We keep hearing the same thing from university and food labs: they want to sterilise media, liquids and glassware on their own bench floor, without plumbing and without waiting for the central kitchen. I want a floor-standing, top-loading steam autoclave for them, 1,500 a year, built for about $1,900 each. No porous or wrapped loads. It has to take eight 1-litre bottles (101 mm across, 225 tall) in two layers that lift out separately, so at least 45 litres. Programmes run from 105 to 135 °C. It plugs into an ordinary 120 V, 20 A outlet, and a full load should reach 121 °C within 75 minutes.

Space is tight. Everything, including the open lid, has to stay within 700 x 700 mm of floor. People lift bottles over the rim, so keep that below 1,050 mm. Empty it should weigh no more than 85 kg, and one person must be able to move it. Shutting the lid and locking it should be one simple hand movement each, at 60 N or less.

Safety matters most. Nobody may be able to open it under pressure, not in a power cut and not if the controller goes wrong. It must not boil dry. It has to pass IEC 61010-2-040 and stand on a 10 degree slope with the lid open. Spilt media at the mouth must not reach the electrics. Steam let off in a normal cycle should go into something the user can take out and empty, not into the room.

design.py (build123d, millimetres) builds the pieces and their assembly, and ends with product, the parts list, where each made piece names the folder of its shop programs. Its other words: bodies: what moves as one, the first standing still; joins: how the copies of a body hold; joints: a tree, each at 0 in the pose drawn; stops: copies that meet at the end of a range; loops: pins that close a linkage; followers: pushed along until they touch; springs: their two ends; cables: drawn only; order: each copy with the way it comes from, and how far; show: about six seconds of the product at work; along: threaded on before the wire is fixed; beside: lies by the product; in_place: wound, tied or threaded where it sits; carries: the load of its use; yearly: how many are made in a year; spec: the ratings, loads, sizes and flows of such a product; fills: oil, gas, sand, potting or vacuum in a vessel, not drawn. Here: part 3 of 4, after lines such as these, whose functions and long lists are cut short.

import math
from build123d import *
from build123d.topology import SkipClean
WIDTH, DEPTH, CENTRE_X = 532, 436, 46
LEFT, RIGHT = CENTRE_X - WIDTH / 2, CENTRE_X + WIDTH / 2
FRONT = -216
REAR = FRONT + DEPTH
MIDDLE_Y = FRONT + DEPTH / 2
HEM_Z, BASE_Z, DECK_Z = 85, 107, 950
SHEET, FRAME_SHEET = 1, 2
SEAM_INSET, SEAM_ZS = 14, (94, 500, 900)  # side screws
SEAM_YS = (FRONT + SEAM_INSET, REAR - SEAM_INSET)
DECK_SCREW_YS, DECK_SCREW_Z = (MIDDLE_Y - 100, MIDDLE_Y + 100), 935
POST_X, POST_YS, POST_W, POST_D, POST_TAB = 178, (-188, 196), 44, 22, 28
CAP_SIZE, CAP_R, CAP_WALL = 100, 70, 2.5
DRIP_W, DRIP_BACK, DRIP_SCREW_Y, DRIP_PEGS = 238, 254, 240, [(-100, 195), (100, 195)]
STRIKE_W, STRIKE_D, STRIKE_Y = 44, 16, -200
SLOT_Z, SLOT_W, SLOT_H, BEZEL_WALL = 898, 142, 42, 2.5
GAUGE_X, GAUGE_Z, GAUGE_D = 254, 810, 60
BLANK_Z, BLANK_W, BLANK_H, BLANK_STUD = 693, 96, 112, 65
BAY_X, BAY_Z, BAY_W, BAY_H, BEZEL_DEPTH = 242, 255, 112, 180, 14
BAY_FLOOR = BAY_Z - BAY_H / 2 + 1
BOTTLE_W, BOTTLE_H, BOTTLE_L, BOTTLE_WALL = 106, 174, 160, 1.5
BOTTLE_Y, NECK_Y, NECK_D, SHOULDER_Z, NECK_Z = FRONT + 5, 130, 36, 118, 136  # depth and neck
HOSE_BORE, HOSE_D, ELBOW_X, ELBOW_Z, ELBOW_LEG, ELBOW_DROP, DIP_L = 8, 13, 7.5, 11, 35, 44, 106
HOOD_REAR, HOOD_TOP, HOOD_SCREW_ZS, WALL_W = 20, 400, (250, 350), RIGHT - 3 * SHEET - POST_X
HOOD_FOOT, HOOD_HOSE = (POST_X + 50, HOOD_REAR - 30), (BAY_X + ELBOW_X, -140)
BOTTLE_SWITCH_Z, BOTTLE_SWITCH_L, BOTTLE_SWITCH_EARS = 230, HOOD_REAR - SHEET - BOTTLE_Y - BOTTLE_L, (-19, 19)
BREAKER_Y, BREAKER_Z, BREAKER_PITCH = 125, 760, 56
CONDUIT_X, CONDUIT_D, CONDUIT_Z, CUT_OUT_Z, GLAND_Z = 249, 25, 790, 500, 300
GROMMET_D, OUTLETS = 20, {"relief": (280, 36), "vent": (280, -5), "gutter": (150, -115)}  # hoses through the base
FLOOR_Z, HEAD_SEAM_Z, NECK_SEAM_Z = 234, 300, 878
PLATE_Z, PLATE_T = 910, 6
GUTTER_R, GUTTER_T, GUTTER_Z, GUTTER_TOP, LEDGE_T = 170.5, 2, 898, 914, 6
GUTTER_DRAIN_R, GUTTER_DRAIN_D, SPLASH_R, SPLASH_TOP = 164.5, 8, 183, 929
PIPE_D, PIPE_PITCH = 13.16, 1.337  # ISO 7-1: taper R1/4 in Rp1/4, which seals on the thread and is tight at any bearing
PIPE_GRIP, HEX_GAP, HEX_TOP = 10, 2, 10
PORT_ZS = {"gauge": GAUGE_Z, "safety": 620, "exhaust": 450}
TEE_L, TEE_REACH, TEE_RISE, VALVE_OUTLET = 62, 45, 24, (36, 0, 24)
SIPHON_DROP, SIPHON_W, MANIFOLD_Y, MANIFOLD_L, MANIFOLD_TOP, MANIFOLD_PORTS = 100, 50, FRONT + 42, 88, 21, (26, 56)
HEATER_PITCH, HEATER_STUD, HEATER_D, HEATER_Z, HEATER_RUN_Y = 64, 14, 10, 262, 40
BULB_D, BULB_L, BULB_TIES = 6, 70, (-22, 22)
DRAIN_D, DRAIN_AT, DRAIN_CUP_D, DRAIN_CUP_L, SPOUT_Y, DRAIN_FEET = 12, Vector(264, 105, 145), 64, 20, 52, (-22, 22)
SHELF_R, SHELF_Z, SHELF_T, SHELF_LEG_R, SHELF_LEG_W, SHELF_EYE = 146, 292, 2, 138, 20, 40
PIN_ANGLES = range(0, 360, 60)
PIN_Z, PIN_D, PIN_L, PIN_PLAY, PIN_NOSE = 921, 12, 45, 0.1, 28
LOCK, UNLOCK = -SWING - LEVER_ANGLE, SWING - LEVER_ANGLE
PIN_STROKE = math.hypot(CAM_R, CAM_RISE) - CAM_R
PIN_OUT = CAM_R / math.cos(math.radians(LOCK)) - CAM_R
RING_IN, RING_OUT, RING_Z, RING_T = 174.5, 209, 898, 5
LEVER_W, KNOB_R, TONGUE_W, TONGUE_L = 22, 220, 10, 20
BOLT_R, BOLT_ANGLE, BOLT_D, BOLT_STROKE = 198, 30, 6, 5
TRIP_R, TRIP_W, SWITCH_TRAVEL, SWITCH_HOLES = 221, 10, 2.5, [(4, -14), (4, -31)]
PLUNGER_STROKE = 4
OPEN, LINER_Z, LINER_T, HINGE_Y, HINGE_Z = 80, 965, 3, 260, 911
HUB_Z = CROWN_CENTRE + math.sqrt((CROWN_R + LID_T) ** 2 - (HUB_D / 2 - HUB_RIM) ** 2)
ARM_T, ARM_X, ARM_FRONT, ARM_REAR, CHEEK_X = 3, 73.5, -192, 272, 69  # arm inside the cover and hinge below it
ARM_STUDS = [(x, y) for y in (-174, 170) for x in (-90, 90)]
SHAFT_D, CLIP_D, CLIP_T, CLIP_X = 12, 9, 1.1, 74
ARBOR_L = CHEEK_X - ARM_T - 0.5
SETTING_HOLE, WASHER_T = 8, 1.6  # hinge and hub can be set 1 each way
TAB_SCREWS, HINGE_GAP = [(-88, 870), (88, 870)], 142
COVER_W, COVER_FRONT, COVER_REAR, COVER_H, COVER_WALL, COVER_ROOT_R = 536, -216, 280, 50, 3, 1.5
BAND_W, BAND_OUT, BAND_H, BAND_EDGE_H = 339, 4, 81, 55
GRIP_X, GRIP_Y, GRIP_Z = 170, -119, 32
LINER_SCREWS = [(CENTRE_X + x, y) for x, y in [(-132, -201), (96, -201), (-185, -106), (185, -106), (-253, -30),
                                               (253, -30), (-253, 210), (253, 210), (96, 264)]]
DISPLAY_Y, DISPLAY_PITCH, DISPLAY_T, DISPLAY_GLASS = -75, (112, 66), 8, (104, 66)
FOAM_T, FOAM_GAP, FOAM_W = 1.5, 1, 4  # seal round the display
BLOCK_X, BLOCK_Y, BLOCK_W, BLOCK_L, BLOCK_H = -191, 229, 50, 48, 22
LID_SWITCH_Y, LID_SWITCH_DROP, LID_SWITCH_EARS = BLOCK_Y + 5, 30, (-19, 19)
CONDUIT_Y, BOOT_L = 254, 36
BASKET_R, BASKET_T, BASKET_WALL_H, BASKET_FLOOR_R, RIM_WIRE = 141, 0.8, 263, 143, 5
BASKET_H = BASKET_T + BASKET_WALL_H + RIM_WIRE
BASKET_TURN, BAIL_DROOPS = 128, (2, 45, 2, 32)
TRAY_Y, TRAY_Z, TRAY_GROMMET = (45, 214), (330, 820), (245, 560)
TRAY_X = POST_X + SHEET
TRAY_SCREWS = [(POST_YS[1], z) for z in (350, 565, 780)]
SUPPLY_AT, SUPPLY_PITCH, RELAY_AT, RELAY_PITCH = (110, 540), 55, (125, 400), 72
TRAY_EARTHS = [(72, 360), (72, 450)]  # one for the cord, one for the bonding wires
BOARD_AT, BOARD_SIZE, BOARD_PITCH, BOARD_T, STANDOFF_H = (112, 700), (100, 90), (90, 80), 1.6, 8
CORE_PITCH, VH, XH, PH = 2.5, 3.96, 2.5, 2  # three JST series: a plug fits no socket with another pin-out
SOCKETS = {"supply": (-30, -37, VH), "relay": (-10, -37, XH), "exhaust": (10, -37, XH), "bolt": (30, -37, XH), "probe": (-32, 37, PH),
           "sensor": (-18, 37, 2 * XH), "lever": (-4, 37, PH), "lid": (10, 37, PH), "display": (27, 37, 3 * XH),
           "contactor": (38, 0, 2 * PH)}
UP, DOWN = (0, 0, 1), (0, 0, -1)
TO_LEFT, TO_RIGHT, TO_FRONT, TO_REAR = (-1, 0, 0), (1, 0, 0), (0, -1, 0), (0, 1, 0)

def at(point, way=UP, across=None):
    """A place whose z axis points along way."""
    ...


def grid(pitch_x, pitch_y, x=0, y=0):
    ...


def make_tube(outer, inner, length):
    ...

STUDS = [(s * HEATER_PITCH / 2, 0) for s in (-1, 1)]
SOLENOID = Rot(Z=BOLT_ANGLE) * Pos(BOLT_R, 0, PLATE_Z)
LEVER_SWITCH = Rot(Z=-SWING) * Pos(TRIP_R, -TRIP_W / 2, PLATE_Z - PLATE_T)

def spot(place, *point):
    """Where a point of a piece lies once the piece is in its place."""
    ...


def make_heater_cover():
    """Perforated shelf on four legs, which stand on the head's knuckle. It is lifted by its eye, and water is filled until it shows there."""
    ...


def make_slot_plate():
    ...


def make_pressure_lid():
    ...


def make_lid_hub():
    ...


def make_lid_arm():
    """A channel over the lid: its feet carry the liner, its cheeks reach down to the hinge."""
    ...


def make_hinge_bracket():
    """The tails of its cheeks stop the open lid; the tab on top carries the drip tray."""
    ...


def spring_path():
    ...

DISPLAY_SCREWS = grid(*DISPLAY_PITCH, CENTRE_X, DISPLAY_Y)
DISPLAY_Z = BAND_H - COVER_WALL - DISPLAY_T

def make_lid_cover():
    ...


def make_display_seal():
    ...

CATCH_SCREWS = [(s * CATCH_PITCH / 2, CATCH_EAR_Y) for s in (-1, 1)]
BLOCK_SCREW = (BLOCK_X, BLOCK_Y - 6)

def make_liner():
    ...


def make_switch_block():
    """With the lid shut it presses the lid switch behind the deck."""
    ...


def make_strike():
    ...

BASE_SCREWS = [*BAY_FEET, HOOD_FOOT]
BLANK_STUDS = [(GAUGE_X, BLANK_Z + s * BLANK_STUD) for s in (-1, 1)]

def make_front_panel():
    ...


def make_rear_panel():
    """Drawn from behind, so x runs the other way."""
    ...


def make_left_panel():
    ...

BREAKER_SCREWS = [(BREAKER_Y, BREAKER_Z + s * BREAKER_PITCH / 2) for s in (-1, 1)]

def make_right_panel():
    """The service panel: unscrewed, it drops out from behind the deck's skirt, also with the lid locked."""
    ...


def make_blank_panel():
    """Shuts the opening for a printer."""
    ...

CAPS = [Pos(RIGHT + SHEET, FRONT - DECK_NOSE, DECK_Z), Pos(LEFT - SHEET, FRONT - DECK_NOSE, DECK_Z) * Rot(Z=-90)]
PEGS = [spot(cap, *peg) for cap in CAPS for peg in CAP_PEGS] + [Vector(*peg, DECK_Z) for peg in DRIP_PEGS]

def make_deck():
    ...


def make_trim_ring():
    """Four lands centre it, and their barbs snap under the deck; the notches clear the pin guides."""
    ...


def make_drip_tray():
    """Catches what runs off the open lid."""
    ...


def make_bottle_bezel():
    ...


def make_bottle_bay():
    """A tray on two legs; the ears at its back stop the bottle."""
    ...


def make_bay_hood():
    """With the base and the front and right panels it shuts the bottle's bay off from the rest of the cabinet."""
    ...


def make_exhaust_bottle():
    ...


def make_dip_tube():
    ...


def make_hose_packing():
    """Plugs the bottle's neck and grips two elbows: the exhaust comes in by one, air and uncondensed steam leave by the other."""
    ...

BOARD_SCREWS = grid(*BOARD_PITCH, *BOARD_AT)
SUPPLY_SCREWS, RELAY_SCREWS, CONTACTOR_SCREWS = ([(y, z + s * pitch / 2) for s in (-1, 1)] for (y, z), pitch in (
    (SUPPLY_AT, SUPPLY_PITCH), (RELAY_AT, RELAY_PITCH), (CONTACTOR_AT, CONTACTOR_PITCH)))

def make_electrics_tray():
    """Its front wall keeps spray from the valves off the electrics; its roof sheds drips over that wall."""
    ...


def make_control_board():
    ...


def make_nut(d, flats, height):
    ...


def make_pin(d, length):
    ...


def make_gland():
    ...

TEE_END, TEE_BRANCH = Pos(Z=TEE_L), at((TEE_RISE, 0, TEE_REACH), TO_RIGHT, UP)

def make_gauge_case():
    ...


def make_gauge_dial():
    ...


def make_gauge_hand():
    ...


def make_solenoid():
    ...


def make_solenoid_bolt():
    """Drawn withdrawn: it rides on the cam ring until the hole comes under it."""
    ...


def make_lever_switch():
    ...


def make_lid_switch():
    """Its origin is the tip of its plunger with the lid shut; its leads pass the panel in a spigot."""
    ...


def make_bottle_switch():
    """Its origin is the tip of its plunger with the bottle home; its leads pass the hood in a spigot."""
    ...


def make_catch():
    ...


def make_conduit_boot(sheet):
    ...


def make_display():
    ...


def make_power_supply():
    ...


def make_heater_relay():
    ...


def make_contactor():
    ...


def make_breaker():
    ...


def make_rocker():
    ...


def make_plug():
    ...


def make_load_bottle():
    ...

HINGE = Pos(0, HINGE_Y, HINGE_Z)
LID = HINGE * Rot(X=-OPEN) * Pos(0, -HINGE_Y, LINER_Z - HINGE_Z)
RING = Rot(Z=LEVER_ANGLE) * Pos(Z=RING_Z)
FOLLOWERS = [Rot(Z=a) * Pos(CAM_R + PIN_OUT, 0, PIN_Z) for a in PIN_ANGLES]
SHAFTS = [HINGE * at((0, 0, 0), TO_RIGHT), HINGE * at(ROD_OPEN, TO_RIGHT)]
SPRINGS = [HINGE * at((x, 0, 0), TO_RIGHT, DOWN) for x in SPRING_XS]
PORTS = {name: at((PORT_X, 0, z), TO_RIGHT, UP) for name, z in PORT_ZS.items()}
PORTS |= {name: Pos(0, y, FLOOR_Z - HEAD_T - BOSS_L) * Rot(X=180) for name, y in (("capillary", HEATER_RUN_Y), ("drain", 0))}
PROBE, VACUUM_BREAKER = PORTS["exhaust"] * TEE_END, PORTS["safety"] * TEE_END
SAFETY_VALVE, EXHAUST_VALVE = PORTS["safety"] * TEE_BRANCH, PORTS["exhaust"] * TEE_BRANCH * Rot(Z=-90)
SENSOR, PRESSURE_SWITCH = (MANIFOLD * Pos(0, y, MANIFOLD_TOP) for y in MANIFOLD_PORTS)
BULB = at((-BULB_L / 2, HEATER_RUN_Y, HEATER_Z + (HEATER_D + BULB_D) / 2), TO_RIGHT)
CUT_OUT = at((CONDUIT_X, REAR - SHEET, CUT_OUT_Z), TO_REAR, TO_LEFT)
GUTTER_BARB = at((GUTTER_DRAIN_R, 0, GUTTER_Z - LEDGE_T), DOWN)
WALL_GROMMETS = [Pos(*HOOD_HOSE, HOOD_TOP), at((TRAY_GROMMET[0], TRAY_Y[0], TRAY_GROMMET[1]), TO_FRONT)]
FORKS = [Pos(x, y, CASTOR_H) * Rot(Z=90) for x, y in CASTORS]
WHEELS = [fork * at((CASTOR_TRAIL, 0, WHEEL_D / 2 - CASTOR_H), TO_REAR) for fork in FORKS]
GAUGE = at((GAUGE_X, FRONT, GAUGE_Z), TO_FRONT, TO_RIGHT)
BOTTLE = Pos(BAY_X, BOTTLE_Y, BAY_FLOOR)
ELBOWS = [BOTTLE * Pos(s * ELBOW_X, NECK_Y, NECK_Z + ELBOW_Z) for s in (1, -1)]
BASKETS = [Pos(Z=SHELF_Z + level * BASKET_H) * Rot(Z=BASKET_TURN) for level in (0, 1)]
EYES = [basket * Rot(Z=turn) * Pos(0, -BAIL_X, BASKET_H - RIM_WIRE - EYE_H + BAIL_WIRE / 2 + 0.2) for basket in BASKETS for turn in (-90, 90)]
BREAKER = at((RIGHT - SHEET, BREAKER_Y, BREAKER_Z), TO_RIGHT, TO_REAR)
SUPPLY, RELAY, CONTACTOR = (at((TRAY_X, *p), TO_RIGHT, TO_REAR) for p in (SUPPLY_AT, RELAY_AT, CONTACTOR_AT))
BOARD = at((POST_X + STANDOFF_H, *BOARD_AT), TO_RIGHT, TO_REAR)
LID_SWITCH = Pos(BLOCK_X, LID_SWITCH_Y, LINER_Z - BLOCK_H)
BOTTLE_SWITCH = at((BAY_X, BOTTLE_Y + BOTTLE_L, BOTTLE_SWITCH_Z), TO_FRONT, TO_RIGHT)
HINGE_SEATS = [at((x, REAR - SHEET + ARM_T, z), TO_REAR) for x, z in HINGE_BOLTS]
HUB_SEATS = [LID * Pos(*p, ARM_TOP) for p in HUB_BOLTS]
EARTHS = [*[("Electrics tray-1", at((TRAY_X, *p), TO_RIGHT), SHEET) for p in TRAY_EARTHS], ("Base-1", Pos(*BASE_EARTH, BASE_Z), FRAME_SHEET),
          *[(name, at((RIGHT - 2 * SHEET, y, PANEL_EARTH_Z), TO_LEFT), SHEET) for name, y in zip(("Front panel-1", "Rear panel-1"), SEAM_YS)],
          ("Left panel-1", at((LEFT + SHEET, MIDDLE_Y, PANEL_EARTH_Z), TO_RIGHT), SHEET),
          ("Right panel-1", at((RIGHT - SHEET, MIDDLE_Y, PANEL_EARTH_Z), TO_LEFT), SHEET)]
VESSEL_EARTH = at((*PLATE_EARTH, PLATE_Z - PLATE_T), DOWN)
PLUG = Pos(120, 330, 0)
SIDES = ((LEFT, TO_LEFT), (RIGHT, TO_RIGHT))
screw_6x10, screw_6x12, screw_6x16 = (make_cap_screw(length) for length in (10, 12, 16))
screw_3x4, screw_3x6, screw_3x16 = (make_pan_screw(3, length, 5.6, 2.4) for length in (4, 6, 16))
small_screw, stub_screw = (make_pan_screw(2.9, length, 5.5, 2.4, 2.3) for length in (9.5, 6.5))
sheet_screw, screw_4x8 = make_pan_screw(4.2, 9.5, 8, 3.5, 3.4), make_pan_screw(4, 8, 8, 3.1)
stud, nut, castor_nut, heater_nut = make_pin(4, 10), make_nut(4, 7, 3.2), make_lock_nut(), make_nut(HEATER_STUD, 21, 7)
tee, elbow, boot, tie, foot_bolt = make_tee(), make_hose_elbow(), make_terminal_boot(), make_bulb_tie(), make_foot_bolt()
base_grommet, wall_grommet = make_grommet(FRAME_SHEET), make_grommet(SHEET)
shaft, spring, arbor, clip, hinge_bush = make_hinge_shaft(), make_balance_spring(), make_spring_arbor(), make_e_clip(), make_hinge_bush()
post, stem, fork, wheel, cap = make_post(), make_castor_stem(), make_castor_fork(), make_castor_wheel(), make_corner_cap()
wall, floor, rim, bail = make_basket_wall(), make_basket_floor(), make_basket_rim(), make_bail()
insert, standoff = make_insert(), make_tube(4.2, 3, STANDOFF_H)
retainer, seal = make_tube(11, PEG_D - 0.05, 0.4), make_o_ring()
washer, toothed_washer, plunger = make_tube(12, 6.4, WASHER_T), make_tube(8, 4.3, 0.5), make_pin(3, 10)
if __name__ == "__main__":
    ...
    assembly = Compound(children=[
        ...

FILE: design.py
        SOLENOID * make_solenoid(),  # Lock solenoid-1
        SOLENOID * make_solenoid_bolt(),  # Solenoid bolt-1
        LEVER_SWITCH * make_lever_switch(),  # Lever switch-1
        LEVER_SWITCH * at((0, SWITCH_TRAVEL, -3), TO_FRONT) * plunger,  # Switch plunger-1
        *[LEVER_SWITCH * at((*p, -10), DOWN) * screw_3x16 for p in SWITCH_HOLES],  # Switch screw
        HINGE * make_hinge_bracket(),  # Hinge bracket-1
        *[place * washer for place in HINGE_SEATS],  # Hinge washer
        *[place * Pos(Z=WASHER_T) * screw_6x12 for place in HINGE_SEATS],  # Hinge screw
        *[place * shaft for place in SHAFTS],  # Hinge shaft
        *[place * Rot(X=flip) * Pos(Z=CLIP_X + 0.1) * clip for place in SHAFTS for flip in (0, 180)],  # E-clip
        *[SHAFTS[0] * Rot(X=flip) * Pos(Z=ARM_X - ARM_T) * hinge_bush for flip in (0, 180)],  # Hinge bush
        *[SHAFTS[0] * Pos(Z=z) * arbor for z in (-ARBOR_L, 0)],  # Spring arbor
        *[place * spring for place in SPRINGS],  # Balance spring
        LID * make_pressure_lid(),  # Pressure lid-1
        LID * Pos(Z=HUB_Z) * make_lid_hub(),  # Lid hub-1
        LID * make_lid_arm(),  # Lid arm-1
        *[place * washer for place in HUB_SEATS],  # Hub washer
        *[place * Pos(Z=WASHER_T) * screw_6x12 for place in HUB_SEATS],  # Hub screw
        LID * make_liner(),  # Liner-1
        *[LID * Pos(p) * stud for p in ARM_STUDS],  # Liner stud
        *[LID * Pos(*p, LINER_T + ARM_T) * nut for p in ARM_STUDS],  # Liner nut
        LID * make_lid_cover(),  # Lid cover-1
        *[LID * at((*p, LINER_T), DOWN) * insert for p in LINER_SCREWS],  # Insert
        *[LID * at(p, DOWN) * screw_4x8 for p in LINER_SCREWS],  # Liner screw
        LID * Pos(CENTRE_X, DISPLAY_Y, DISPLAY_Z) * make_display(),  # Display-1
        LID * Pos(CENTRE_X, DISPLAY_Y, BAND_H - COVER_WALL - FOAM_T) * make_display_seal(),  # Display seal-1
        *[LID * at((*p, DISPLAY_Z - BOARD_T), DOWN) * small_screw for p in DISPLAY_SCREWS],  # Display screw
        LID * Pos(Y=STRIKE_Y) * make_catch(),  # Magnetic catch-1
        *[LID * at((*p, -1.5), DOWN) * small_screw for p in CATCH_SCREWS],  # Catch screw
        LID * Pos(BLOCK_X, BLOCK_Y) * make_switch_block(),  # Switch block-1
        LID * at((*BLOCK_SCREW, -CAP_WALL), DOWN) * small_screw,  # Block screw-1
        LID * at((CONDUIT_X, CONDUIT_Y, 0), DOWN) * make_conduit_boot(LINER_T),  # Conduit boot-1
        at((CONDUIT_X, REAR, CONDUIT_Z), TO_REAR) * make_conduit_boot(SHEET),  # Panel boot-1
        Pos(CENTRE_X, FRONT) * make_front_panel(),  # Front panel-1
        Pos(CENTRE_X, REAR) * Rot(Z=180) * make_rear_panel(),  # Rear panel-1
        Pos(LEFT, MIDDLE_Y) * Rot(Z=180) * make_left_panel(),  # Left panel-1
        Pos(RIGHT, MIDDLE_Y) * make_right_panel(),  # Right panel-1
        *[at((x, y, z), way) * sheet_screw for x, way in SIDES for y in SEAM_YS for z in SEAM_ZS],  # Panel screw
        *[at((x, REAR, z), TO_REAR) * screw_4x8 for x, z in TAB_SCREWS],  # Rear screw
        at((GAUGE_X, FRONT + SHEET, BLANK_Z), TO_REAR, TO_RIGHT) * make_blank_panel(),  # Blank panel-1
        *[at((x, FRONT, z), TO_REAR) * stud for x, z in BLANK_STUDS],  # Blank stud
        *[at((x, FRONT + 2 * SHEET, z), TO_REAR) * nut for x, z in BLANK_STUDS],  # Blank nut
        at((0, FRONT, SLOT_Z), TO_FRONT, TO_RIGHT) * make_slot_plate(),  # Slot plate-1
        at((BAY_X, FRONT, BAY_Z), TO_FRONT, TO_RIGHT) * make_bottle_bezel(),  # Bottle bezel-1
        GAUGE * make_gauge_case(),  # Gauge case-1
        GAUGE * Pos(Z=-2) * make_gauge_dial(),  # Gauge dial-1
        GAUGE * Pos(Z=-0.9) * Rot(Z=225) * make_gauge_hand(),  # Gauge hand-1
        GAUGE * Pos(Z=2.2) * make_pin(GAUGE_D - 2, 1.5),  # Gauge window-1
        GAUGE * Pos(Z=-SHEET - 6) * make_tube(GAUGE_D + 10, GAUGE_D, 6),  # Gauge ring-1
        Pos(Z=DECK_Z) * make_deck(),  # Deck-1
        *[at((x, y, DECK_SCREW_Z), way) * Pos(Z=SHEET) * sheet_screw for x, way in SIDES for y in DECK_SCREW_YS],  # Deck screw
        *[place * cap for place in CAPS],  # Corner cap
        Pos(Z=DECK_Z) * make_drip_tray(),  # Drip tray-1
        Pos(0, DRIP_SCREW_Y, DECK_Z + CAP_WALL) * screw_3x6,  # Drip screw-1
        *[at(p - (0, 0, SHEET), DOWN) * retainer for p in PEGS],  # Retainer
        Pos(Z=DECK_Z) * make_trim_ring(),  # Trim ring-1
        Pos(0, STRIKE_Y, DECK_Z) * make_strike(),  # Strike-1
        LID_SWITCH * make_lid_switch(),  # Lid switch-1
        LID_SWITCH * at((0, 0, SWITCH_TRAVEL), DOWN) * plunger,  # Lid plunger-1
        *[LID_SWITCH * at((x, REAR + 2 - LID_SWITCH_Y, -LID_SWITCH_DROP), TO_REAR) * stub_screw for x in LID_SWITCH_EARS],  # Ear screw
        Pos(BAY_X, 0, BAY_FLOOR) * make_bottle_bay(),  # Bottle bay-1
        Pos(X=POST_X) * make_bay_hood(),  # Bay hood-1
        *[Pos(*p, BASE_Z + SHEET) * sheet_screw for p in BASE_SCREWS],  # Bay screw
        *[at((TRAY_X, POST_YS[0], z), TO_RIGHT) * sheet_screw for z in HOOD_SCREW_ZS],  # Hood screw
        *[place * wall_grommet for place in WALL_GROMMETS],  # Wall grommet
        BOTTLE_SWITCH * make_bottle_switch(),  # Bottle switch-1
        BOTTLE_SWITCH * at((0, 0, 0), DOWN) * plunger,  # Bottle plunger-1
        *[BOTTLE_SWITCH * Pos(x, 0, 2 - BOTTLE_SWITCH_L) * stub_screw for x in BOTTLE_SWITCH_EARS],  # Bottle switch screw
        BOTTLE * make_exhaust_bottle(),  # Exhaust bottle-1
        BOTTLE * Pos(0, NECK_Y, NECK_Z) * make_hose_packing(),  # Hose packing-1
        *[place * elbow for place in ELBOWS],  # Hose elbow
        ELBOWS[0] * Pos(Z=18 - ELBOW_DROP - DIP_L) * make_dip_tube(),  # Dip tube-1
        Pos(X=POST_X) * make_electrics_tray(),  # Electrics tray-1
        *[at((TRAY_X, *p), TO_RIGHT) * sheet_screw for p in TRAY_SCREWS],  # Tray screw
        SUPPLY * make_power_supply(),  # Power supply-1
        *[at((POST_X, *p), TO_LEFT) * screw_3x4 for p in SUPPLY_SCREWS],  # Supply screw
        RELAY * make_heater_relay(),  # Heater relay-1
        *[at((TRAY_X + 2, *p), TO_RIGHT) * sheet_screw for p in RELAY_SCREWS],  # Relay screw
        CONTACTOR * make_contactor(),  # Contactor-1
        *[at((TRAY_X + 2, *p), TO_RIGHT) * sheet_screw for p in CONTACTOR_SCREWS],  # Contactor screw
        *[at((POST_X, *p), TO_RIGHT) * standoff for p in BOARD_SCREWS],  # Standoff
        BOARD * make_control_board(),  # Control board-1
        *[BOARD * Pos(*p, BOARD_T) * screw_3x6 for p in grid(*BOARD_PITCH)],  # Board screw
        *[place * Pos(Z=-sheet) * stud for _, place, sheet in EARTHS],  # Earth stud
        *[place * toothed_washer for place in [*[place for _, place, _ in EARTHS], VESSEL_EARTH]],  # Earth washer
        *[place * Pos(Z=0.5) * nut for _, place, _ in EARTHS],  # Earth nut
        VESSEL_EARTH * Pos(Z=0.5) * screw_4x8,  # Earth screw-1
        BREAKER * make_breaker(),  # Breaker-1
        BREAKER * Pos(Z=-3) * make_rocker(),  # Breaker rocker-1
        *[at((RIGHT, *p), TO_RIGHT) * screw_3x6 for p in BREAKER_SCREWS],  # Breaker screw
        at((CONDUIT_X, REAR, GLAND_Z), TO_REAR) * make_gland(),  # Cord gland-1
        at((CONDUIT_X, REAR - SHEET, GLAND_Z), TO_FRONT) * make_nut(16, 22, 5),  # Gland nut-1
        PLUG * make_plug(),  # Mains plug-1
        Pos(Z=SHELF_Z) * make_heater_cover(),  # Heater cover-1
        *[place * floor for place in BASKETS],  # Basket floor
        *[place * Pos(Z=BASKET_T) * wall for place in BASKETS],  # Basket wall
        *[place * Pos(Z=BASKET_H - RIM_WIRE / 2) * rim for place in BASKETS],  # Basket rim
        *[eye * Rot(X=-droop) * bail for eye, droop in zip(EYES, BAIL_DROOPS)],  # Bail
        Pos(4, 25, SHELF_Z + BASKET_H + BASKET_T) * make_load_bottle(),  # Load bottle-1
    ])


# The product

def made(name, material, finish, **more):
    return {name: {"folder": name.lower().replace(" ", "_"), "material": material, "finish": finish, **more}}


def bought(what, finish, *names, **more):
    return {name: {"bought": what, "finish": finish, **more} for name in names}


def copies(name, count):
    return [f"{name}-{i + 1}" for i in range(count)]


def thread(male, d, pitch, start, end):
    return {"male": male, "d": d, "pitch": pitch, "from": start, "to": end}


def port(male, place):
    """The pipe thread of a fitting or socket whose mouth lies at place."""
    return thread(male, PIPE_D, PIPE_PITCH, spot(place, 0, 0, HEX_GAP * male), spot(place, 0, 0, -PIPE_GRIP - 2 * (not male)))


def put(names, way, travel=60, **more):
    return {"put": [names] if isinstance(names, str) else names, "from": way, "travel": travel, **more}


def joint(name, kind, place, axis, span=None, on="frame", **more):
    """A joint at a place, about or along one of that place's axes; it moves the body of the same name."""
    return {"name": name, "type": kind, "on": on, "moves": name, "at": place.position, "axis": heading(place, axis),
            **({"range": span} if span else {}), **more}


def heading(place, way):
    return spot(place, *way) - place.position


def via(place, point, way, body="frame"):
    """A point of a cable and its direction there, both given in a piece's own frame."""
    return [body, spot(place, *point), heading(place, way)]


def cable(finish, d, *stations):
    return {"d": d, "finish": finish, "through": stations}


def run(route, lane=0):
    """Free points of a cable on the frame; cores of one bundle take different lanes."""
    return [["frame", Vector(point) + Vector(1, 1, 1) * lane, way] for point, way in route]


def leads(place, point, way, socket, *route, sides=(-1, 1)):
    """Cores from a unit to its socket on the control board."""
    (x, y, span), lane = SOCKETS[socket], CORE_PITCH / 2
    return [cable("red plastic" if side < 0 else BLACK, 1.6, via(place, Vector(point) + (side * lane, 0, 0), way), *run(route, side * lane),
                  via(BOARD, (x + side * span / 2, y, BOARD_T + 7), DOWN)) for side in sides]


def in_series(socket, first, second, *route):
    """Two units, each given as (place, point, way, its route to the board), in one loop from a socket."""
    (a, a_point, a_way, a_route), (b, b_point, b_way, b_route), step = first, second, Vector(CORE_PITCH / 2, 0, 0)
    return [*leads(a, a_point, a_way, socket, *a_route, sides=[-1]), *leads(b, b_point, b_way, socket, *b_route, sides=[1]),
            cable(BLACK, 1.6, via(a, step + a_point, a_way), *run(route), via(b, Vector(b_point) - step, -Vector(b_way)))]


def earthing(number, way):
    """The steps that fit an earth stud, which points along way."""
    return [put(f"Earth stud-{number}", -Vector(way)), put(f"Earth washer-{number}", way, 30), put(f"Earth nut-{number}", way, 30)]


def act(name, joint_name, start, end, grip, place, by, curve):
    return {"act": name, "joint": joint_name, "from": start, "to": end, "grip": grip, "at": place, "hold": "Base-1", "by": by,
            "curve": curve, "source": "worked"}


STAINLESS, STEEL, BRIGHT = "stainless steel 304", "steel DC01", "stainless steel"
CREAM, WHITE, IVORY, BLUE, BLACK = "#d6d2c0 paint", "#f6f3e6 plastic", "#efe4c0 plastic", "#3f8fe0 plastic", "black plastic"
MILKY, LIVE, NEUTRAL, EARTH = "#dcdde0 plastic", "brown plastic", "blue plastic", "green plastic"
PORT_THREAD = [port(True, Location())]
LID_UP, LID_DOWN = heading(LID, UP), heading(LID, DOWN)
PINS, BAILS = range(1, len(PIN_ANGLES) + 1), range(1, len(EYES) + 1)
SPRING_TIPS = [[spot(place, *(spring_path() @ end)) for end in (0, 1)] for place in SPRINGS]
LOCKED, KNOB_GRIP = {"lid": -OPEN, "lever": LOCK}, spot(RING, 0, -KNOB_R - 25, RING_T / 2)
LOCK_DRAG = [["Cam ring-1", "Cam roller-1"], ["Lock pin-1", "Pin guide-1"], "gasket squeeze"]
LID_GRIP, LID_PUSH = spot(LID, RIGHT - 45, COVER_FRONT + 2.4, GRIP_Z), spot(LID, RIGHT - 45, COVER_FRONT + 20, COVER_H)

# Wiring
CORD_END = Vector(CONDUIT_X, REAR - 12, GLAND_Z)
MAINS_IN, MAINS_OUT = ({core: (x, y, -48) for core, x in ((LIVE, 9), (NEUTRAL, -9))} for y in (-24, 24))
RISER = [((290, 175, 380), UP), ((245, 160, 690), UP)]
TO_HEATER = [((235, 75, 300), DOWN), ((150, 55, 180), TO_LEFT), ((75, -10, 165), TO_LEFT)]
HEATER_ENDS = [[["frame", (x, 0, FLOOR_Z - drop), UP] for drop in (50, 36)] for x, _ in STUDS]
INTO_TRAY = [((TRAY_GROMMET[0], TRAY_Y[0] + y, TRAY_GROMMET[1]), TO_REAR) for y in (-8, 8)]
OUT_OF_TRAY = [(point, TO_FRONT) for point, _ in INTO_TRAY[::-1]]
FROM_ABOVE = [((238, 22, 850), DOWN), ((242, 24, 740), DOWN), ((244, 24, 600), DOWN), *INTO_TRAY]
FROM_PLATE = [((252, 85, 912), DOWN), ((250, 50, 875), TO_FRONT), *FROM_ABOVE]
FROM_GAUGE = [((236, -70, 885), TO_REAR), *FROM_ABOVE]
FROM_LID = [((BLOCK_X, REAR - 14, 918), TO_LEFT), ((LEFT + 3.5, 190, 912), DOWN), ((LEFT + 3.5, 185, 895), DOWN), ((-150, 150, 840), TO_RIGHT),
            ((0, 195, 835), TO_RIGHT), ((150, 140, 845), TO_RIGHT), ((215, 60, 865), TO_FRONT), *FROM_ABOVE]
BEHIND_HOOD = [(BAY_X, HOOD_REAR + 14, z) for z in (BOTTLE_SWITCH_Z + 20, HOOD_TOP + 20)]
BOND_ROUTES = [[((215, 65, 300), DOWN)], [*OUT_OF_TRAY, ((285, -30, 520), TO_FRONT), ((288, -150, 455), TO_FRONT)], [((272, 150, 455), TO_REAR)],
               [((220, 85, 300), DOWN), ((150, 135, 180), TO_LEFT), ((-130, 135, 180), TO_LEFT), ((-192, 30, 370), UP)],
               [*OUT_OF_TRAY, ((270, 0, 510), DOWN)],
               [*OUT_OF_TRAY, *[(point, UP) for point, _ in FROM_ABOVE[2::-1]]]]
CONDUIT = [via(LID, (CONDUIT_X, CONDUIT_Y, -BOOT_L), DOWN, "lid"), ["frame", (CONDUIT_X, REAR + BOOT_L, CONDUIT_Z), TO_FRONT]]

product = {
    "name": "Vertical top-loading autoclave, 50 L",
    "yearly": 1500,
    "pieces": {
        **made("Shell", STAINLESS, BRIGHT), **made("Bottom head", STAINLESS, BRIGHT),
        **made("Flange", STAINLESS, BRIGHT, threads=[
            thread(False, GUTTER_DRAIN_D, 1, *[(GUTTER_DRAIN_R, 0, GUTTER_Z - PLATE_Z - z) for z in (LEDGE_T, 0)])]),
        **made("Carrier plate", STAINLESS, BRIGHT,
               threads=[thread(False, 12, 1, spot(SOLENOID, 0, 0, -PLATE_Z), spot(SOLENOID, 0, 0, -PLATE_Z - PLATE_T))]),
        **made("Port boss", STAINLESS, BRIGHT), **made("Gauge pipe", "copper", "copper"),
        **made("Gutter wall", STAINLESS, BRIGHT), **made("Splash lip", "silicone", "black rubber"),
        **made("Gasket", "silicone", "#eadcb4 rubber"), **made("Heater cover", STAINLESS, BRIGHT),
        **made("Insulation", "felt", "#e4e0d4 felt"),  # needled glass fibre, good to 500 C
        **made("Pin guide", "sintered bronze", "bronze"), **made("Lock pin", "stainless steel 303", BRIGHT),
        **made("Follower", "stainless steel 420", BRIGHT), **made("Cam ring", STAINLESS, BRIGHT), **made("Ring bush", "brass C360", "brass"),
        **made("Knob", "ABS", BLUE), **made("Slot plate", "ABS", WHITE),
        **made("Pressure lid", STAINLESS, "polished stainless steel"), **made("Lid hub", STAINLESS, BRIGHT),
        **made("Lid arm", STAINLESS, BRIGHT), **made("Hinge bracket", STAINLESS, BRIGHT), **made("Hinge shaft", "stainless steel 303", BRIGHT),
        **made("Balance spring", "spring steel", "blackened steel"), **made("Spring arbor", "acetal (POM)", BLACK),
        **made("Lid cover", "PC-ABS V0", BLUE), **made("Liner", "aluminium 5052-H32", CREAM), **made("Switch block", "ABS", "#e6e0cc plastic"),
        **made("Strike", "stainless steel 430", "#d8dade paint"), **made("Display seal", "foam", "black rubber"),
        **made("Base", "mild steel S235", CREAM), **made("Post", "galvanised steel DX51D", "zinc steel"),
        **made("Front panel", STEEL, CREAM), **made("Rear panel", STEEL, CREAM), **made("Left panel", STEEL, CREAM),
        **made("Right panel", STEEL, CREAM), **made("Blank panel", STEEL, CREAM), **made("Deck", STAINLESS, "polished stainless steel"),
        **made("Corner cap", "ABS", WHITE), **made("Trim ring", "PP-GF30", IVORY), **made("Drip tray", "PP", WHITE),
        **made("Bottle bezel", "ABS", "#e6e0cc plastic"), **made("Bottle bay", STAINLESS, BRIGHT), **made("Exhaust bottle", "PP", MILKY),
        **made("Hose packing", "silicone", "white rubber"), **made("Dip tube", "silicone", "white rubber"),
        **made("Bay hood", "galvanised steel DX51D", "zinc steel"),
        **made("Basket wall", STAINLESS, BRIGHT), **made("Basket floor", STAINLESS, BRIGHT), **made("Basket rim", STAINLESS, BRIGHT),
        **made("Bail", STAINLESS, BRIGHT),

        **made("Electrics tray", "galvanised steel DX51D", "zinc steel"), **made("Control board", "FR4", "green plastic"),
        # machine screws are set with threadlocker and pipe threads with PTFE tape, neither of them drawn
        **bought("ISO4762 M6x10", BRIGHT, "Post screw"), **bought("ISO4762 M6x12", BRIGHT, "Hinge screw", "Hub screw"),
        **bought("ISO7089 M6", BRIGHT, "Hinge washer", "Hub washer"),
        **bought("ISO4762 M6x16", BRIGHT, "Guide screw", "Bush screw"),
        **bought("TAPPING 4.2x9.5", BRIGHT, "Panel screw", "Deck screw", "Bay screw", "Hood screw", "Drain screw", "Tray screw", "Relay screw",
                 "Contactor screw"),
        **bought("TAPPING 2.9x9.5", BRIGHT, "Display screw", "Catch screw", "Block screw"),
        **bought("TAPPING 2.9x6.5", BRIGHT, "Ear screw", "Bottle switch screw"),
        **bought("ISO7045 M3x6", BRIGHT, "Knob screw", "Drip screw", "Board screw", "Breaker screw"),
        **bought("ISO7045 M3x4", BRIGHT, "Supply screw"), **bought("ISO4017 M10x20", "zinc steel", "Foot bolt"),
        **bought("ISO7045 M3x16", BRIGHT, "Switch screw"), **bought("ISO7045 M4x8", BRIGHT, "Liner screw", "Rear screw", "Earth screw"),
        **bought("STUD M4x10", CREAM, "Liner stud", "Blank stud"), **bought("STUD M4x10", "zinc steel", "Earth stud"),
        **bought("ISO4032 M4", BRIGHT, "Liner nut", "Blank nut", "Earth nut"), **bought("ISO7040 M10", "zinc steel", "Castor nut", "Foot nut"),
        **bought("ISO4035 M14x1.5", BRIGHT, "Heater nut"), **bought("ISO4035 M10x1", BRIGHT, "Cut-out nut"),
        # the rollers turn free on the follower: one in the ring's slot, one in the plate's, which takes the side force
        **bought("PTFE-lined bronze bush 6 x 8 x 8", "bronze", "Cam roller", material="phosphor bronze"),
        **bought("PTFE-lined bronze bush 6 x 8 x 6", "bronze", "Slot roller", material="phosphor bronze"),
        **bought("DIN6799 9", BRIGHT, "E-clip"), **bought("STANDOFF M3x8", "zinc steel", "Standoff"),
        **bought("GLAND M16", BLACK, "Cord gland"),
        **bought("gland lock nut M16", BLACK, "Gland nut", material="PA6", threads=[thread(False, 16, 1.5, (0, 0, 0), (0, 0, 5))]),
        **bought("push-on retaining clip for 4 mm pegs", BRIGHT, "Retainer", material="stainless spring steel 301", flexible=True),
        **bought("INSERT M4x6", "brass", "Insert"),
        **bought("toothed lock washer DIN 6798 M4", "zinc steel", "Earth washer"),
        **bought("flanged plain bearing 12 x 14 x 4", BLACK, "Hinge bush", material="acetal (POM)"),
        **bought("ORING 16x2.5", "red rubber", "Heater seal", material="silicone"),
        **bought("terminal boot for an 8 mm insulator, 200 C", "red rubber", "Terminal boot", material="silicone"),
        **bought("grommet 20 x 13 for 2 mm sheet", "black rubber", "Base grommet", material="rubber EPDM"),
        **bought("grommet 20 x 13 for 1 mm sheet", "black rubber", "Wall grommet", material="rubber EPDM"),
        **bought("barbed elbow for 8 mm hose", "white plastic", "Hose elbow", material="PVDF"),
        **bought("hose barb 7 mm, M8 x 1", BRIGHT, "Gutter barb", material=STAINLESS,
                 threads=[thread(True, GUTTER_DRAIN_D, 1, (0, 0, 0), (0, 0, -LEDGE_T))]),
        **bought("stainless steel cable tie 4.6 x 100", BRIGHT, "Bulb tie", material="stainless steel 316", flexible=True),
        **bought("braked swivel castor 75 mm, stem M10, 60 kg", "zinc steel", "Castor stem", grams=70,
                 threads=[thread(True, 10, 1.5, (0, 0, 0), (0, 0, 18))]),
        **bought("braked swivel castor 75 mm, stem M10, 60 kg", "zinc steel", "Castor fork", grams=160),
        **bought("braked swivel castor 75 mm, stem M10, 60 kg", "dark grey rubber", "Castor wheel", material="PA6", grams=120),
        **bought("stainless steel cable tie 8 x 1200", BRIGHT, "Insulation band", material=STAINLESS, flexible=True),
        **bought("sheathed immersion heater 120 V 1850 W", BRIGHT, "Heater", material="stainless steel 316", grams=420,
                 threads=[thread(True, HEATER_STUD, 1.5, (x, 0, 0), (x, 0, -18)) for x, _ in STUDS]),
        **bought("capillary thermal cut-out 160 C 20 A, manual reset", "zinc steel", "Cut-out", grams=80,
                 threads=[thread(True, 10, 1, (0, 0, 0), (0, 0, 9))]),
        **bought("sensing bulb 6 x 70, on the thermal cut-out's capillary", BRIGHT, "Cut-out bulb", material="stainless steel 316", grams=8),
        **bought("capillary gland R1/4", BRIGHT, "Capillary gland", material="stainless steel 316", threads=PORT_THREAD),
        **bought("street tee R1/4", BRIGHT, "Port tee", material="stainless steel 316",
                 threads=[*PORT_THREAD, port(False, TEE_END), port(False, TEE_BRANCH)]),
        **bought("Pt1000 temperature sensor, class A, R1/4", BRIGHT, "Temperature probe", material="stainless steel 316", threads=PORT_THREAD),
        **bought("vacuum breaker for steam, opens at 0.5 kPa, R1/4", BRIGHT, "Vacuum breaker", material=STAINLESS, grams=55, threads=PORT_THREAD),
        **bought("pressure sensor 0 to 0.4 MPa, 4 to 20 mA, R1/4", BRIGHT, "Pressure sensor", material="stainless steel 316", grams=80,
                 threads=PORT_THREAD),
        **bought("pressure switch 24 V 1 A, opens above 5 kPa, bears 1 MPa, R1/4", BRIGHT, "Pressure switch", material=STAINLESS, grams=60,
                 threads=PORT_THREAD),
        **bought("manifold 3 x Rp1/4, 6 mm compression", "aluminium", "Manifold", material="aluminium 6061-T6",
                 threads=[port(False, at((0, 0, 0), TO_FRONT)), *[port(False, Pos(0, y, MANIFOLD_TOP)) for y in MANIFOLD_PORTS]]),
        **bought("compression fitting R1/4 x 6", BRIGHT, "Pipe fitting", material="stainless steel 316", threads=PORT_THREAD),
        **bought("safety relief valve 0.26 MPa R1/4", BRIGHT, "Safety valve", material=STAINLESS, grams=190, threads=PORT_THREAD),
        **bought("steam solenoid valve 24 V 8 W, normally closed, 2 mm seat, R1/4", BRIGHT, "Exhaust valve", material=STAINLESS, grams=300,
                 threads=PORT_THREAD),
        **bought("braided PTFE steam hose DN8, R1/4 and 12 mm pipe end", BRIGHT, "Drain hose", material="stainless steel 316", grams=110,
                 threads=PORT_THREAD),
        **bought("recessed drain cock, 12 mm compression", BRIGHT, "Drain valve", material="stainless steel 316"),
        **bought("recessed drain cock, 12 mm compression", "red paint", "Drain handle", material="stainless steel 316", grams=50),
        **bought("pressure gauge 60 mm, 0 to 0.4 MPa", "chrome", "Gauge case", material=STAINLESS, grams=140,
                 threads=[thread(True, GAUGE_D, 1, (0, 0, 0), (0, 0, -30)), port(True, Pos(Z=FRONT - MANIFOLD_Y))]),
        **bought("pressure gauge 60 mm, 0 to 0.4 MPa", "white paint", "Gauge dial", grams=4),
        **bought("pressure gauge 60 mm, 0 to 0.4 MPa", "black paint", "Gauge hand", grams=0.2),
        **bought("pressure gauge 60 mm, 0 to 0.4 MPa", "clear", "Gauge window", material="glass"),
        **bought("gauge panel nut M60", BLACK, "Gauge ring", material="PA6", threads=[thread(False, GAUGE_D, 1, (0, 0, 0), (0, 0, 6))]),
        **bought("sealed locking solenoid 24 V 4 W, class H 180 C, bolt sprung out, with bolt contact", "zinc steel", "Lock solenoid", grams=85,
                 threads=[thread(True, 12, 1, (0, 0, 0), (0, 0, -PLATE_T))]),
        **bought("sealed locking solenoid 24 V 4 W, class H 180 C, bolt sprung out, with bolt contact", "steel", "Solenoid bolt"),
        **bought("sealed plunger microswitch 24 V 1 A, 150 C", BLACK, "Lever switch", "Switch plunger", material="PPS-GF40"),
        **bought("sealed plunger limit switch 24 V 1 A", BLACK, "Lid switch", "Lid plunger", material="PBT-GF30"),
        **bought("sealed flanged plunger switch 24 V 1 A, 125 C, 1 N", BLACK, "Bottle switch", "Bottle plunger", material="PBT-GF30"),
        **bought("magnetic catch 45 N", "nickel", "Magnetic catch", grams=45),
        **bought("corrugated conduit grommet 25 mm for 3 mm sheet", "black rubber", "Conduit boot", material="rubber EPDM"),
        **bought("corrugated conduit grommet 25 mm for 1 mm sheet", "black rubber", "Panel boot", material="rubber EPDM"),
        **bought("4.3 inch colour touch display 24 V 2 W, serial", BLACK, "Display", grams=110),
        **bought("enclosed power supply 120 V to 24 V 50 W, fused", "aluminium", "Power supply", grams=230,
                 threads=[thread(False, 3, 0.5, (0, s * SUPPLY_PITCH / 2, 0), (0, s * SUPPLY_PITCH / 2, 4)) for s in (-1, 1)]),
        **bought("solid-state relay 25 A with heat sink", BLACK, "Heater relay", grams=280),
        **bought("flange-mounted contactor 30 A, 24 V 1 W coil", BLACK, "Contactor", grams=40),
        **bought("two-pole earth-leakage circuit breaker switch 120 V 20 A", BLACK, "Breaker", material="PBT-GF30 V0", grams=130,
                 threads=[thread(False, 3, 0.5, (0, s * BREAKER_PITCH / 2, 0), (0, s * BREAKER_PITCH / 2, -9)) for s in (-1, 1)]),
        **bought("two-pole earth-leakage circuit breaker switch 120 V 20 A", "white plastic", "Breaker rocker", material="PBT-GF30 V0"),
        **bought("mains plug NEMA 5-20, moulded on its cord", BLACK, "Mains plug", material="PVC"),
        **bought("PP laboratory bottle 1 L with cap", MILKY, "Load bottle", material="PP", grams=100, prop=True),
    },
    "bodies": {
        "frame": ["Base-1"],
        "lid": ["Pressure lid-1", "Lid hub-1", "Lid arm-1", "Liner-1", "Lid cover-1", "Display-1", "Display seal-1", "Magnetic catch-1",
                "Switch block-1", "Block screw-1", "Conduit boot-1", "Hinge shaft-2", "E-clip-3", "E-clip-4", *copies("Hinge bush", 2),
                *copies("Hub washer", 3), *copies("Hub screw", 3), *copies("Liner stud", 4), *copies("Liner nut", 4),
                *copies("Insert", len(LINER_SCREWS)), *copies("Liner screw", len(LINER_SCREWS)), *copies("Display screw", 4),
                *copies("Catch screw", 2)],
        "lever": ["Cam ring-1", "Knob-1", "Knob screw-1"],
        **{f"pin {i}": [f"{name}-{i}" for name in ("Lock pin", "Follower", "Cam roller", "Slot roller")] for i in PINS},
        "bolt": ["Solenoid bolt-1"], "plunger": ["Switch plunger-1"], "lid plunger": ["Lid plunger-1"], "bottle plunger": ["Bottle plunger-1"],
        "gauge": ["Gauge hand-1"], "drain": ["Drain handle-1"],
        "breaker": ["Breaker rocker-1"], "bottle": ["Exhaust bottle-1", "Hose packing-1", *copies("Hose elbow", 2), "Dip tube-1"],
        "lower basket": ["Basket floor-1", "Basket wall-1", "Basket rim-1"],
        "upper basket": ["Basket floor-2", "Basket wall-2", "Basket rim-2", "Load bottle-1"],
        **{f"bail {i}": [f"Bail-{i}"] for i in BAILS},
        **{f"{part} {i}": [f"Castor {part}-{i}"] for part in ("fork", "wheel") for i in range(1, 5)},
    },
    "joins": [
        # TIG welds of the vessel, the lid and the baskets
        *[[a, b, "weld"] for a, b in [("Flange-1", "Gutter wall-1"), ("Gutter wall-1", "Carrier plate-1"), ("Flange-1", "Shell-1"),
                                      ("Shell-1", "Bottom head-1"), ("Lid hub-1", "Pressure lid-1")]],
        *[[name, "Shell-1" if i < len(PORT_ZS) else "Bottom head-1", "weld"] for i, name in enumerate(copies("Port boss", len(PORTS)))],
        *[[f"Basket wall-{i}", f"Basket {other}-{i}", "weld"] for i in (1, 2) for other in ("floor", "rim")],
        *[[f"Follower-{i}", f"Lock pin-{i}", "press"] for i in PINS],
        *[[name, host, "press"] for names, host in [
            (copies("Hinge bush", 2), "Lid arm-1"), (copies("Liner stud", 4), "Liner-1"), (copies("Blank stud", 2), "Front panel-1"),
            (copies("Standoff", 4), "Electrics tray-1"), (["Exhaust bottle-1", *copies("Hose elbow", 2)], "Hose packing-1"),
            (["Dip tube-1"], "Hose elbow-1"), (["Splash lip-1"], "Gutter wall-1"), (copies("Terminal boot", 2), "Heater-1")] for name in names],
        *[[f"Earth stud-{i + 1}", host, "press"] for i, (host, _, _) in enumerate(EARTHS)],
        # the inserts are melted in; each is drawn at its hole's size, without the knurl that stands beyond it
        *[[name, "Lid cover-1", "press"] for name in copies("Insert", len(LINER_SCREWS))],
        *[[a, b, "snap"] for a, b in [("Slot plate-1", "Front panel-1"), ("Bottle bezel-1", "Front panel-1"), ("Trim ring-1", "Deck-1"),
                                      ("Gasket-1", "Flange-1"), ("Conduit boot-1", "Liner-1"), ("Panel boot-1", "Rear panel-1"),
                                      ("Wall grommet-1", "Bay hood-1"), ("Wall grommet-2", "Electrics tray-1")]],
        *[[name, "Base-1", "snap"] for name in copies("Base grommet", len(OUTLETS))],
        *[[f"Retainer-{i + 1}", host, "clamp"] for i, host in enumerate(["Corner cap-1"] * 2 + ["Corner cap-2"] * 2 + ["Drip tray-1"] * 2)],
        # a nut squeezes an olive onto each pipe, and can be undone
        ["Pipe fitting-1", "Gauge pipe-1", "crimp"], ["Manifold-1", "Gauge pipe-1", "crimp"], ["Drain valve-1", "Drain hose-1", "crimp"],
        ["Strike-1", "Deck-1", "glue"], ["Display seal-1", "Lid cover-1", "glue"],  # both are self-adhesive
        *[[name, "Insulation-1", "tie"] for name in copies("Insulation band", 2)],
        # the cut-out's bulb is strapped on top of the element, and is the first thing to fall dry
        *[[name, held, "tie"] for name in copies("Bulb tie", 2) for held in ("Heater-1", "Cut-out bulb-1")],
        ["Heater cover-1", "Bottom head-1", "rests"], ["Load bottle-1", "Basket floor-2", "rests"],
    ],
    "joints": [
        # the bolt catches the locked lever, and elsewhere drags on its ring
        joint("lever", "hinge", RING, UP, [LOCK, UNLOCK], holds_by=["Solenoid bolt-1", "Cam ring-1"]),
        *[joint(f"pin {i}", "slide", place, TO_RIGHT, [-PIN_OUT, PIN_STROKE - PIN_OUT]) for i, place in zip(PINS, FOLLOWERS)],
        # no brake holds the bolt: the solenoid's own spring pushes it out and current draws it in
        joint("bolt", "slide", SOLENOID, DOWN, [0, BOLT_STROKE], after={"lever": LOCK}, holds_by=["Solenoid bolt-1", "Lock solenoid-1"]),
        joint("plunger", "slide", LEVER_SWITCH * Pos(Z=-3), TO_FRONT, [0, PLUNGER_STROKE]),
        joint("lid plunger", "slide", LID_SWITCH, DOWN, [0, PLUNGER_STROKE]),
        joint("bottle plunger", "slide", BOTTLE_SWITCH, DOWN, [-SWITCH_TRAVEL, PLUNGER_STROKE - SWITCH_TRAVEL]),
        joint("lid", "hinge", HINGE, TO_LEFT, [-OPEN, 0], after={"lever": UNLOCK}),
        joint("gauge", "hinge", GAUGE, DOWN, [0, 270], holds_by="load"),
        joint("drain", "hinge", Pos(DRAIN_AT), TO_RIGHT, [0, 90], holds_by=["Drain handle-1", "Drain valve-1"]),
        joint("breaker", "hinge", BREAKER * Pos(Z=-3), TO_RIGHT, [-10, 10], holds_by=["Breaker rocker-1", "Breaker-1"]),
        joint("bottle", "slide", BOTTLE, TO_FRONT, [0, BOTTLE_L + 15], comes_out=True),
        # the baskets stand loose, and have no guide but the chamber's wall
        joint("upper basket", "slide", BASKETS[1], UP, [0, 700], comes_out=True, holds_by="hand"),
        joint("lower basket", "slide", BASKETS[0], UP, [0, 670], comes_out=True, holds_by="hand", after={"upper basket": 700}),
        *[joint(f"bail {i}", "hinge", eye, TO_RIGHT, on="lower basket" if i < 3 else "upper basket", slack=True) for i, eye in zip(BAILS, EYES)],
        *[joint(f"fork {i + 1}", "hinge", place, UP) for i, place in enumerate(FORKS)],
        *[joint(f"wheel {i + 1}", "hinge", place, UP, on=f"fork {i + 1}") for i, place in enumerate(WHEELS)],
    ],
    "stops": [
        {"joint": "lever", "at": LOCK, "between": ["Cam ring-1", "Cam roller-1"]},
        {"joint": "lever", "at": UNLOCK, "between": ["Cam ring-1", "Cam roller-1"]},
        {"joint": "lid", "at": 0, "between": ["Hinge shaft-2", "Hinge bracket-1"]},
        {"joint": "lid", "at": -OPEN, "between": ["Magnetic catch-1", "Strike-1"]},
        {"joint": "upper basket", "at": 0, "between": ["Basket floor-2", "Basket rim-1"]},
        {"joint": "lower basket", "at": 0, "between": ["Basket floor-1", "Heater cover-1"]},
        {"joint": "bottle", "at": 0, "between": ["Exhaust bottle-1", "Bottle bay-1"]},
    ],
    "loops": [{"between": ["lever", f"pin {i}"], "type": "slot", "at": spot(place, 0, 0, RING_Z + RING_T / 2 - PIN_Z), "axis": UP,
               "along": heading(place * Rot(Z=-LOCK), TO_REAR)} for i, place in zip(PINS, FOLLOWERS)],
    "followers": [{"joint": "plunger", "between": ["Switch plunger-1", "Cam ring-1"], "toward": -1},
                  {"joint": "lid plunger", "between": ["Lid plunger-1", "Switch block-1"], "toward": -1},
                  {"joint": "bottle plunger", "between": ["Bottle plunger-1", "Exhaust bottle-1"], "toward": -1}],
    "springs": [{"copy": f"Balance spring-{i + 1}", "from": ["frame", fixed], "to": ["lid", moving]} for i, (fixed, moving) in enumerate(SPRING_TIPS)],
    "cables": [
        cable("black rubber", 10, via(PLUG, (0, -22.5, 14), TO_FRONT), *run([((200, 275, 20), TO_RIGHT), ((CONDUIT_X, 290, 200), UP),
              ((CONDUIT_X, REAR + 25, GLAND_Z), TO_FRONT), (CORD_END, TO_FRONT)])),
        *[cable(core, 3.2, *run([(CORD_END, TO_FRONT), *RISER], lane), via(BREAKER, MAINS_IN[core], UP)) for core, lane in ((LIVE, 2), (NEUTRAL, -2))],
        cable(EARTH, 3.2, *run([(CORD_END, TO_FRONT), ((225, 110, 335), TO_FRONT), ((TRAY_X + 8, *TRAY_EARTHS[0]), TO_LEFT)])),
        # bonding of base, panels and vessel (the deck's four screws bond it); each wire ends in a ring tag under its nut
        *[cable(EARTH, 3.2, via(EARTHS[1][1], (0, 0, 8), UP), *run(route), via(place, (0, 0, 4), DOWN))
          for place, route in zip([*[place for _, place, _ in EARTHS[2:]], VESSEL_EARTH], BOND_ROUTES)],
        # breaker, contactor, cut-out, relay, heater, and back
        cable(LIVE, 3.2, via(BREAKER, MAINS_OUT[LIVE], DOWN), *run([((232, 165, 740), DOWN)]), via(CONTACTOR, (7, 17, 20), TO_FRONT)),
        cable(LIVE, 3.2, via(CONTACTOR, (7, -17, 20), TO_FRONT), via(CUT_OUT, (8, 12, -32), UP)),
        cable(LIVE, 3.2, via(RELAY, (14, -29, 55), TO_FRONT), *run([((240, 168, 400), UP)]), via(CUT_OUT, (8, -12, -32), UP)),
        cable(LIVE, 3.2, via(RELAY, (-14, -29, 55), TO_FRONT), *run(TO_HEATER, 2), *HEATER_ENDS[1]),
        cable(NEUTRAL, 3.2, via(BREAKER, MAINS_OUT[NEUTRAL], DOWN), *run([((240, 100, 740), DOWN), ((262, 85, 480), DOWN), *TO_HEATER,
              ((0, -30, 160), TO_LEFT)], -2), *HEATER_ENDS[0]),
        *[cable(core, 2.2, via(BREAKER, MAINS_OUT[core], DOWN), *run([((225, 150, 720), DOWN)], lane), via(SUPPLY, (28 + 2 * lane, 49.5, 20), TO_FRONT))
          for core, lane in ((LIVE, 2), (NEUTRAL, -2))],
        # the cut-out's capillary, inside and outside the vessel
        cable(BRIGHT, 1.5, via(BULB, (0, 0, BULB_L), UP), *run([((40, HEATER_RUN_Y + 18, HEATER_Z - 4), TO_LEFT)]),
              via(PORTS["capillary"], (0, 0, -PIPE_GRIP), UP)),
        cable(BRIGHT, 1.5, via(PORTS["capillary"], (0, 0, HEX_TOP + 10), UP), *run([((60, 75, 180), TO_RIGHT), ((215, 160, 300), UP)]),
              via(CUT_OUT, (12, -22, -16), TO_REAR)),
        # 24 V
        *leads(SUPPLY, (-28, 49.5, 20), TO_REAR, "supply"),
        *leads(RELAY, (0, 29, 55), TO_REAR, "relay", ((230, 105, 600), UP)),
        *leads(CONTACTOR, (-7, 17, 20), TO_REAR, "contactor"),
        *leads(EXHAUST_VALVE, (0, 15, 60), TO_REAR, "exhaust", *INTO_TRAY),
        *leads(PROBE, (0, 0, HEX_TOP + 16), UP, "probe", ((262, 12, 500), UP), *INTO_TRAY),
        *leads(SENSOR, (0, 0, HEX_TOP + 40), UP, "sensor", *FROM_GAUGE),
        # the board reads "locked" only when the lever is home and the bolt has dropped;
        # its plain tracks put this loop and the lid's in series with the contactor's coil
        *in_series("lever", (LEVER_SWITCH, (1, -23, -10), DOWN, FROM_ABOVE), (SOLENOID, (0, -12.5, 26), TO_FRONT, FROM_PLATE),
                   ((250, -20, 890), TO_REAR), ((248, 60, 925), UP)),
        *in_series("bolt", (PRESSURE_SWITCH, (0, 0, HEX_TOP + 30), UP, FROM_GAUGE), (SOLENOID, (0, -12.5, 16), TO_FRONT, FROM_PLATE),
                   ((256, -20, 895), TO_REAR), ((250, 55, 920), UP)),
        # the board heats only while the lid is down and the bottle is home
        *in_series("lid", (LID_SWITCH, (0, REAR - 3 - LID_SWITCH_Y, -LID_SWITCH_DROP), TO_FRONT, FROM_LID),
                   (BOTTLE_SWITCH, (0, 0, -BOTTLE_SWITCH_L - 3), DOWN, [*[(point, UP) for point in BEHIND_HOOD], *INTO_TRAY]),
                   *FROM_LID[:-len(INTO_TRAY)], *[(point, DOWN) for point in BEHIND_HOOD[::-1]]),
        cable("grey plastic", 5, via(LID, (CENTRE_X + 60, DISPLAY_Y, DISPLAY_Z - 1), TO_RIGHT, "lid"), via(LID, (215, 100, 25), TO_REAR, "lid"),
              via(LID, (CONDUIT_X, CONDUIT_Y, 4), DOWN, "lid"), *CONDUIT, *run([((CONDUIT_X, REAR - 6, CONDUIT_Z), TO_FRONT)]),
              via(BOARD, (*SOCKETS["display"][:2], BOARD_T + 7), DOWN)),
        cable("black rubber", 16, *CONDUIT),  # a corrugated conduit round the display's cable
        # silicone hoses; their loops let the bottle come out, and a worm clip holds each on its barb
        cable("white rubber", HOSE_D, via(EXHAUST_VALVE, VALVE_OUTLET, TO_RIGHT),
              *run([((*HOOD_HOSE, HOOD_TOP + 10), DOWN), ((*HOOD_HOSE, HOOD_TOP - 8), DOWN), ((HOOD_HOSE[0], -70, 368), TO_REAR),
                    ((HOOD_HOSE[0], 0, 340), DOWN)]), via(ELBOWS[0], (0, ELBOW_LEG, 0), TO_FRONT, "bottle")),
        cable("white rubber", HOSE_D, via(ELBOWS[1], (0, ELBOW_LEG, 0), TO_REAR, "bottle"),
              *run([((210, 5, 350), UP), ((245, 0, 385), TO_RIGHT), *[((*OUTLETS["vent"], z), DOWN) for z in (345, BASE_Z + 40, HEM_Z - 15)]])),
        cable("white rubber", 14, via(SAFETY_VALVE, VALVE_OUTLET, TO_RIGHT),
              *run([((285, 20, 620), DOWN), *[((OUTLETS["relief"][0], 33, z), DOWN) for z in (HOOD_TOP + 40, BASE_Z + 80)],
                    *[((*OUTLETS["relief"], z), DOWN) for z in (BASE_Z + 10, HEM_Z - 15)]])),
        cable("white rubber", 11, via(GUTTER_BARB, (0, 0, 22), UP),
              *run([((190, -30, 835), DOWN), *[((*OUTLETS["gutter"], z), DOWN) for z in (650, BASE_Z + 10, HEM_Z - 15)]])),
    ],
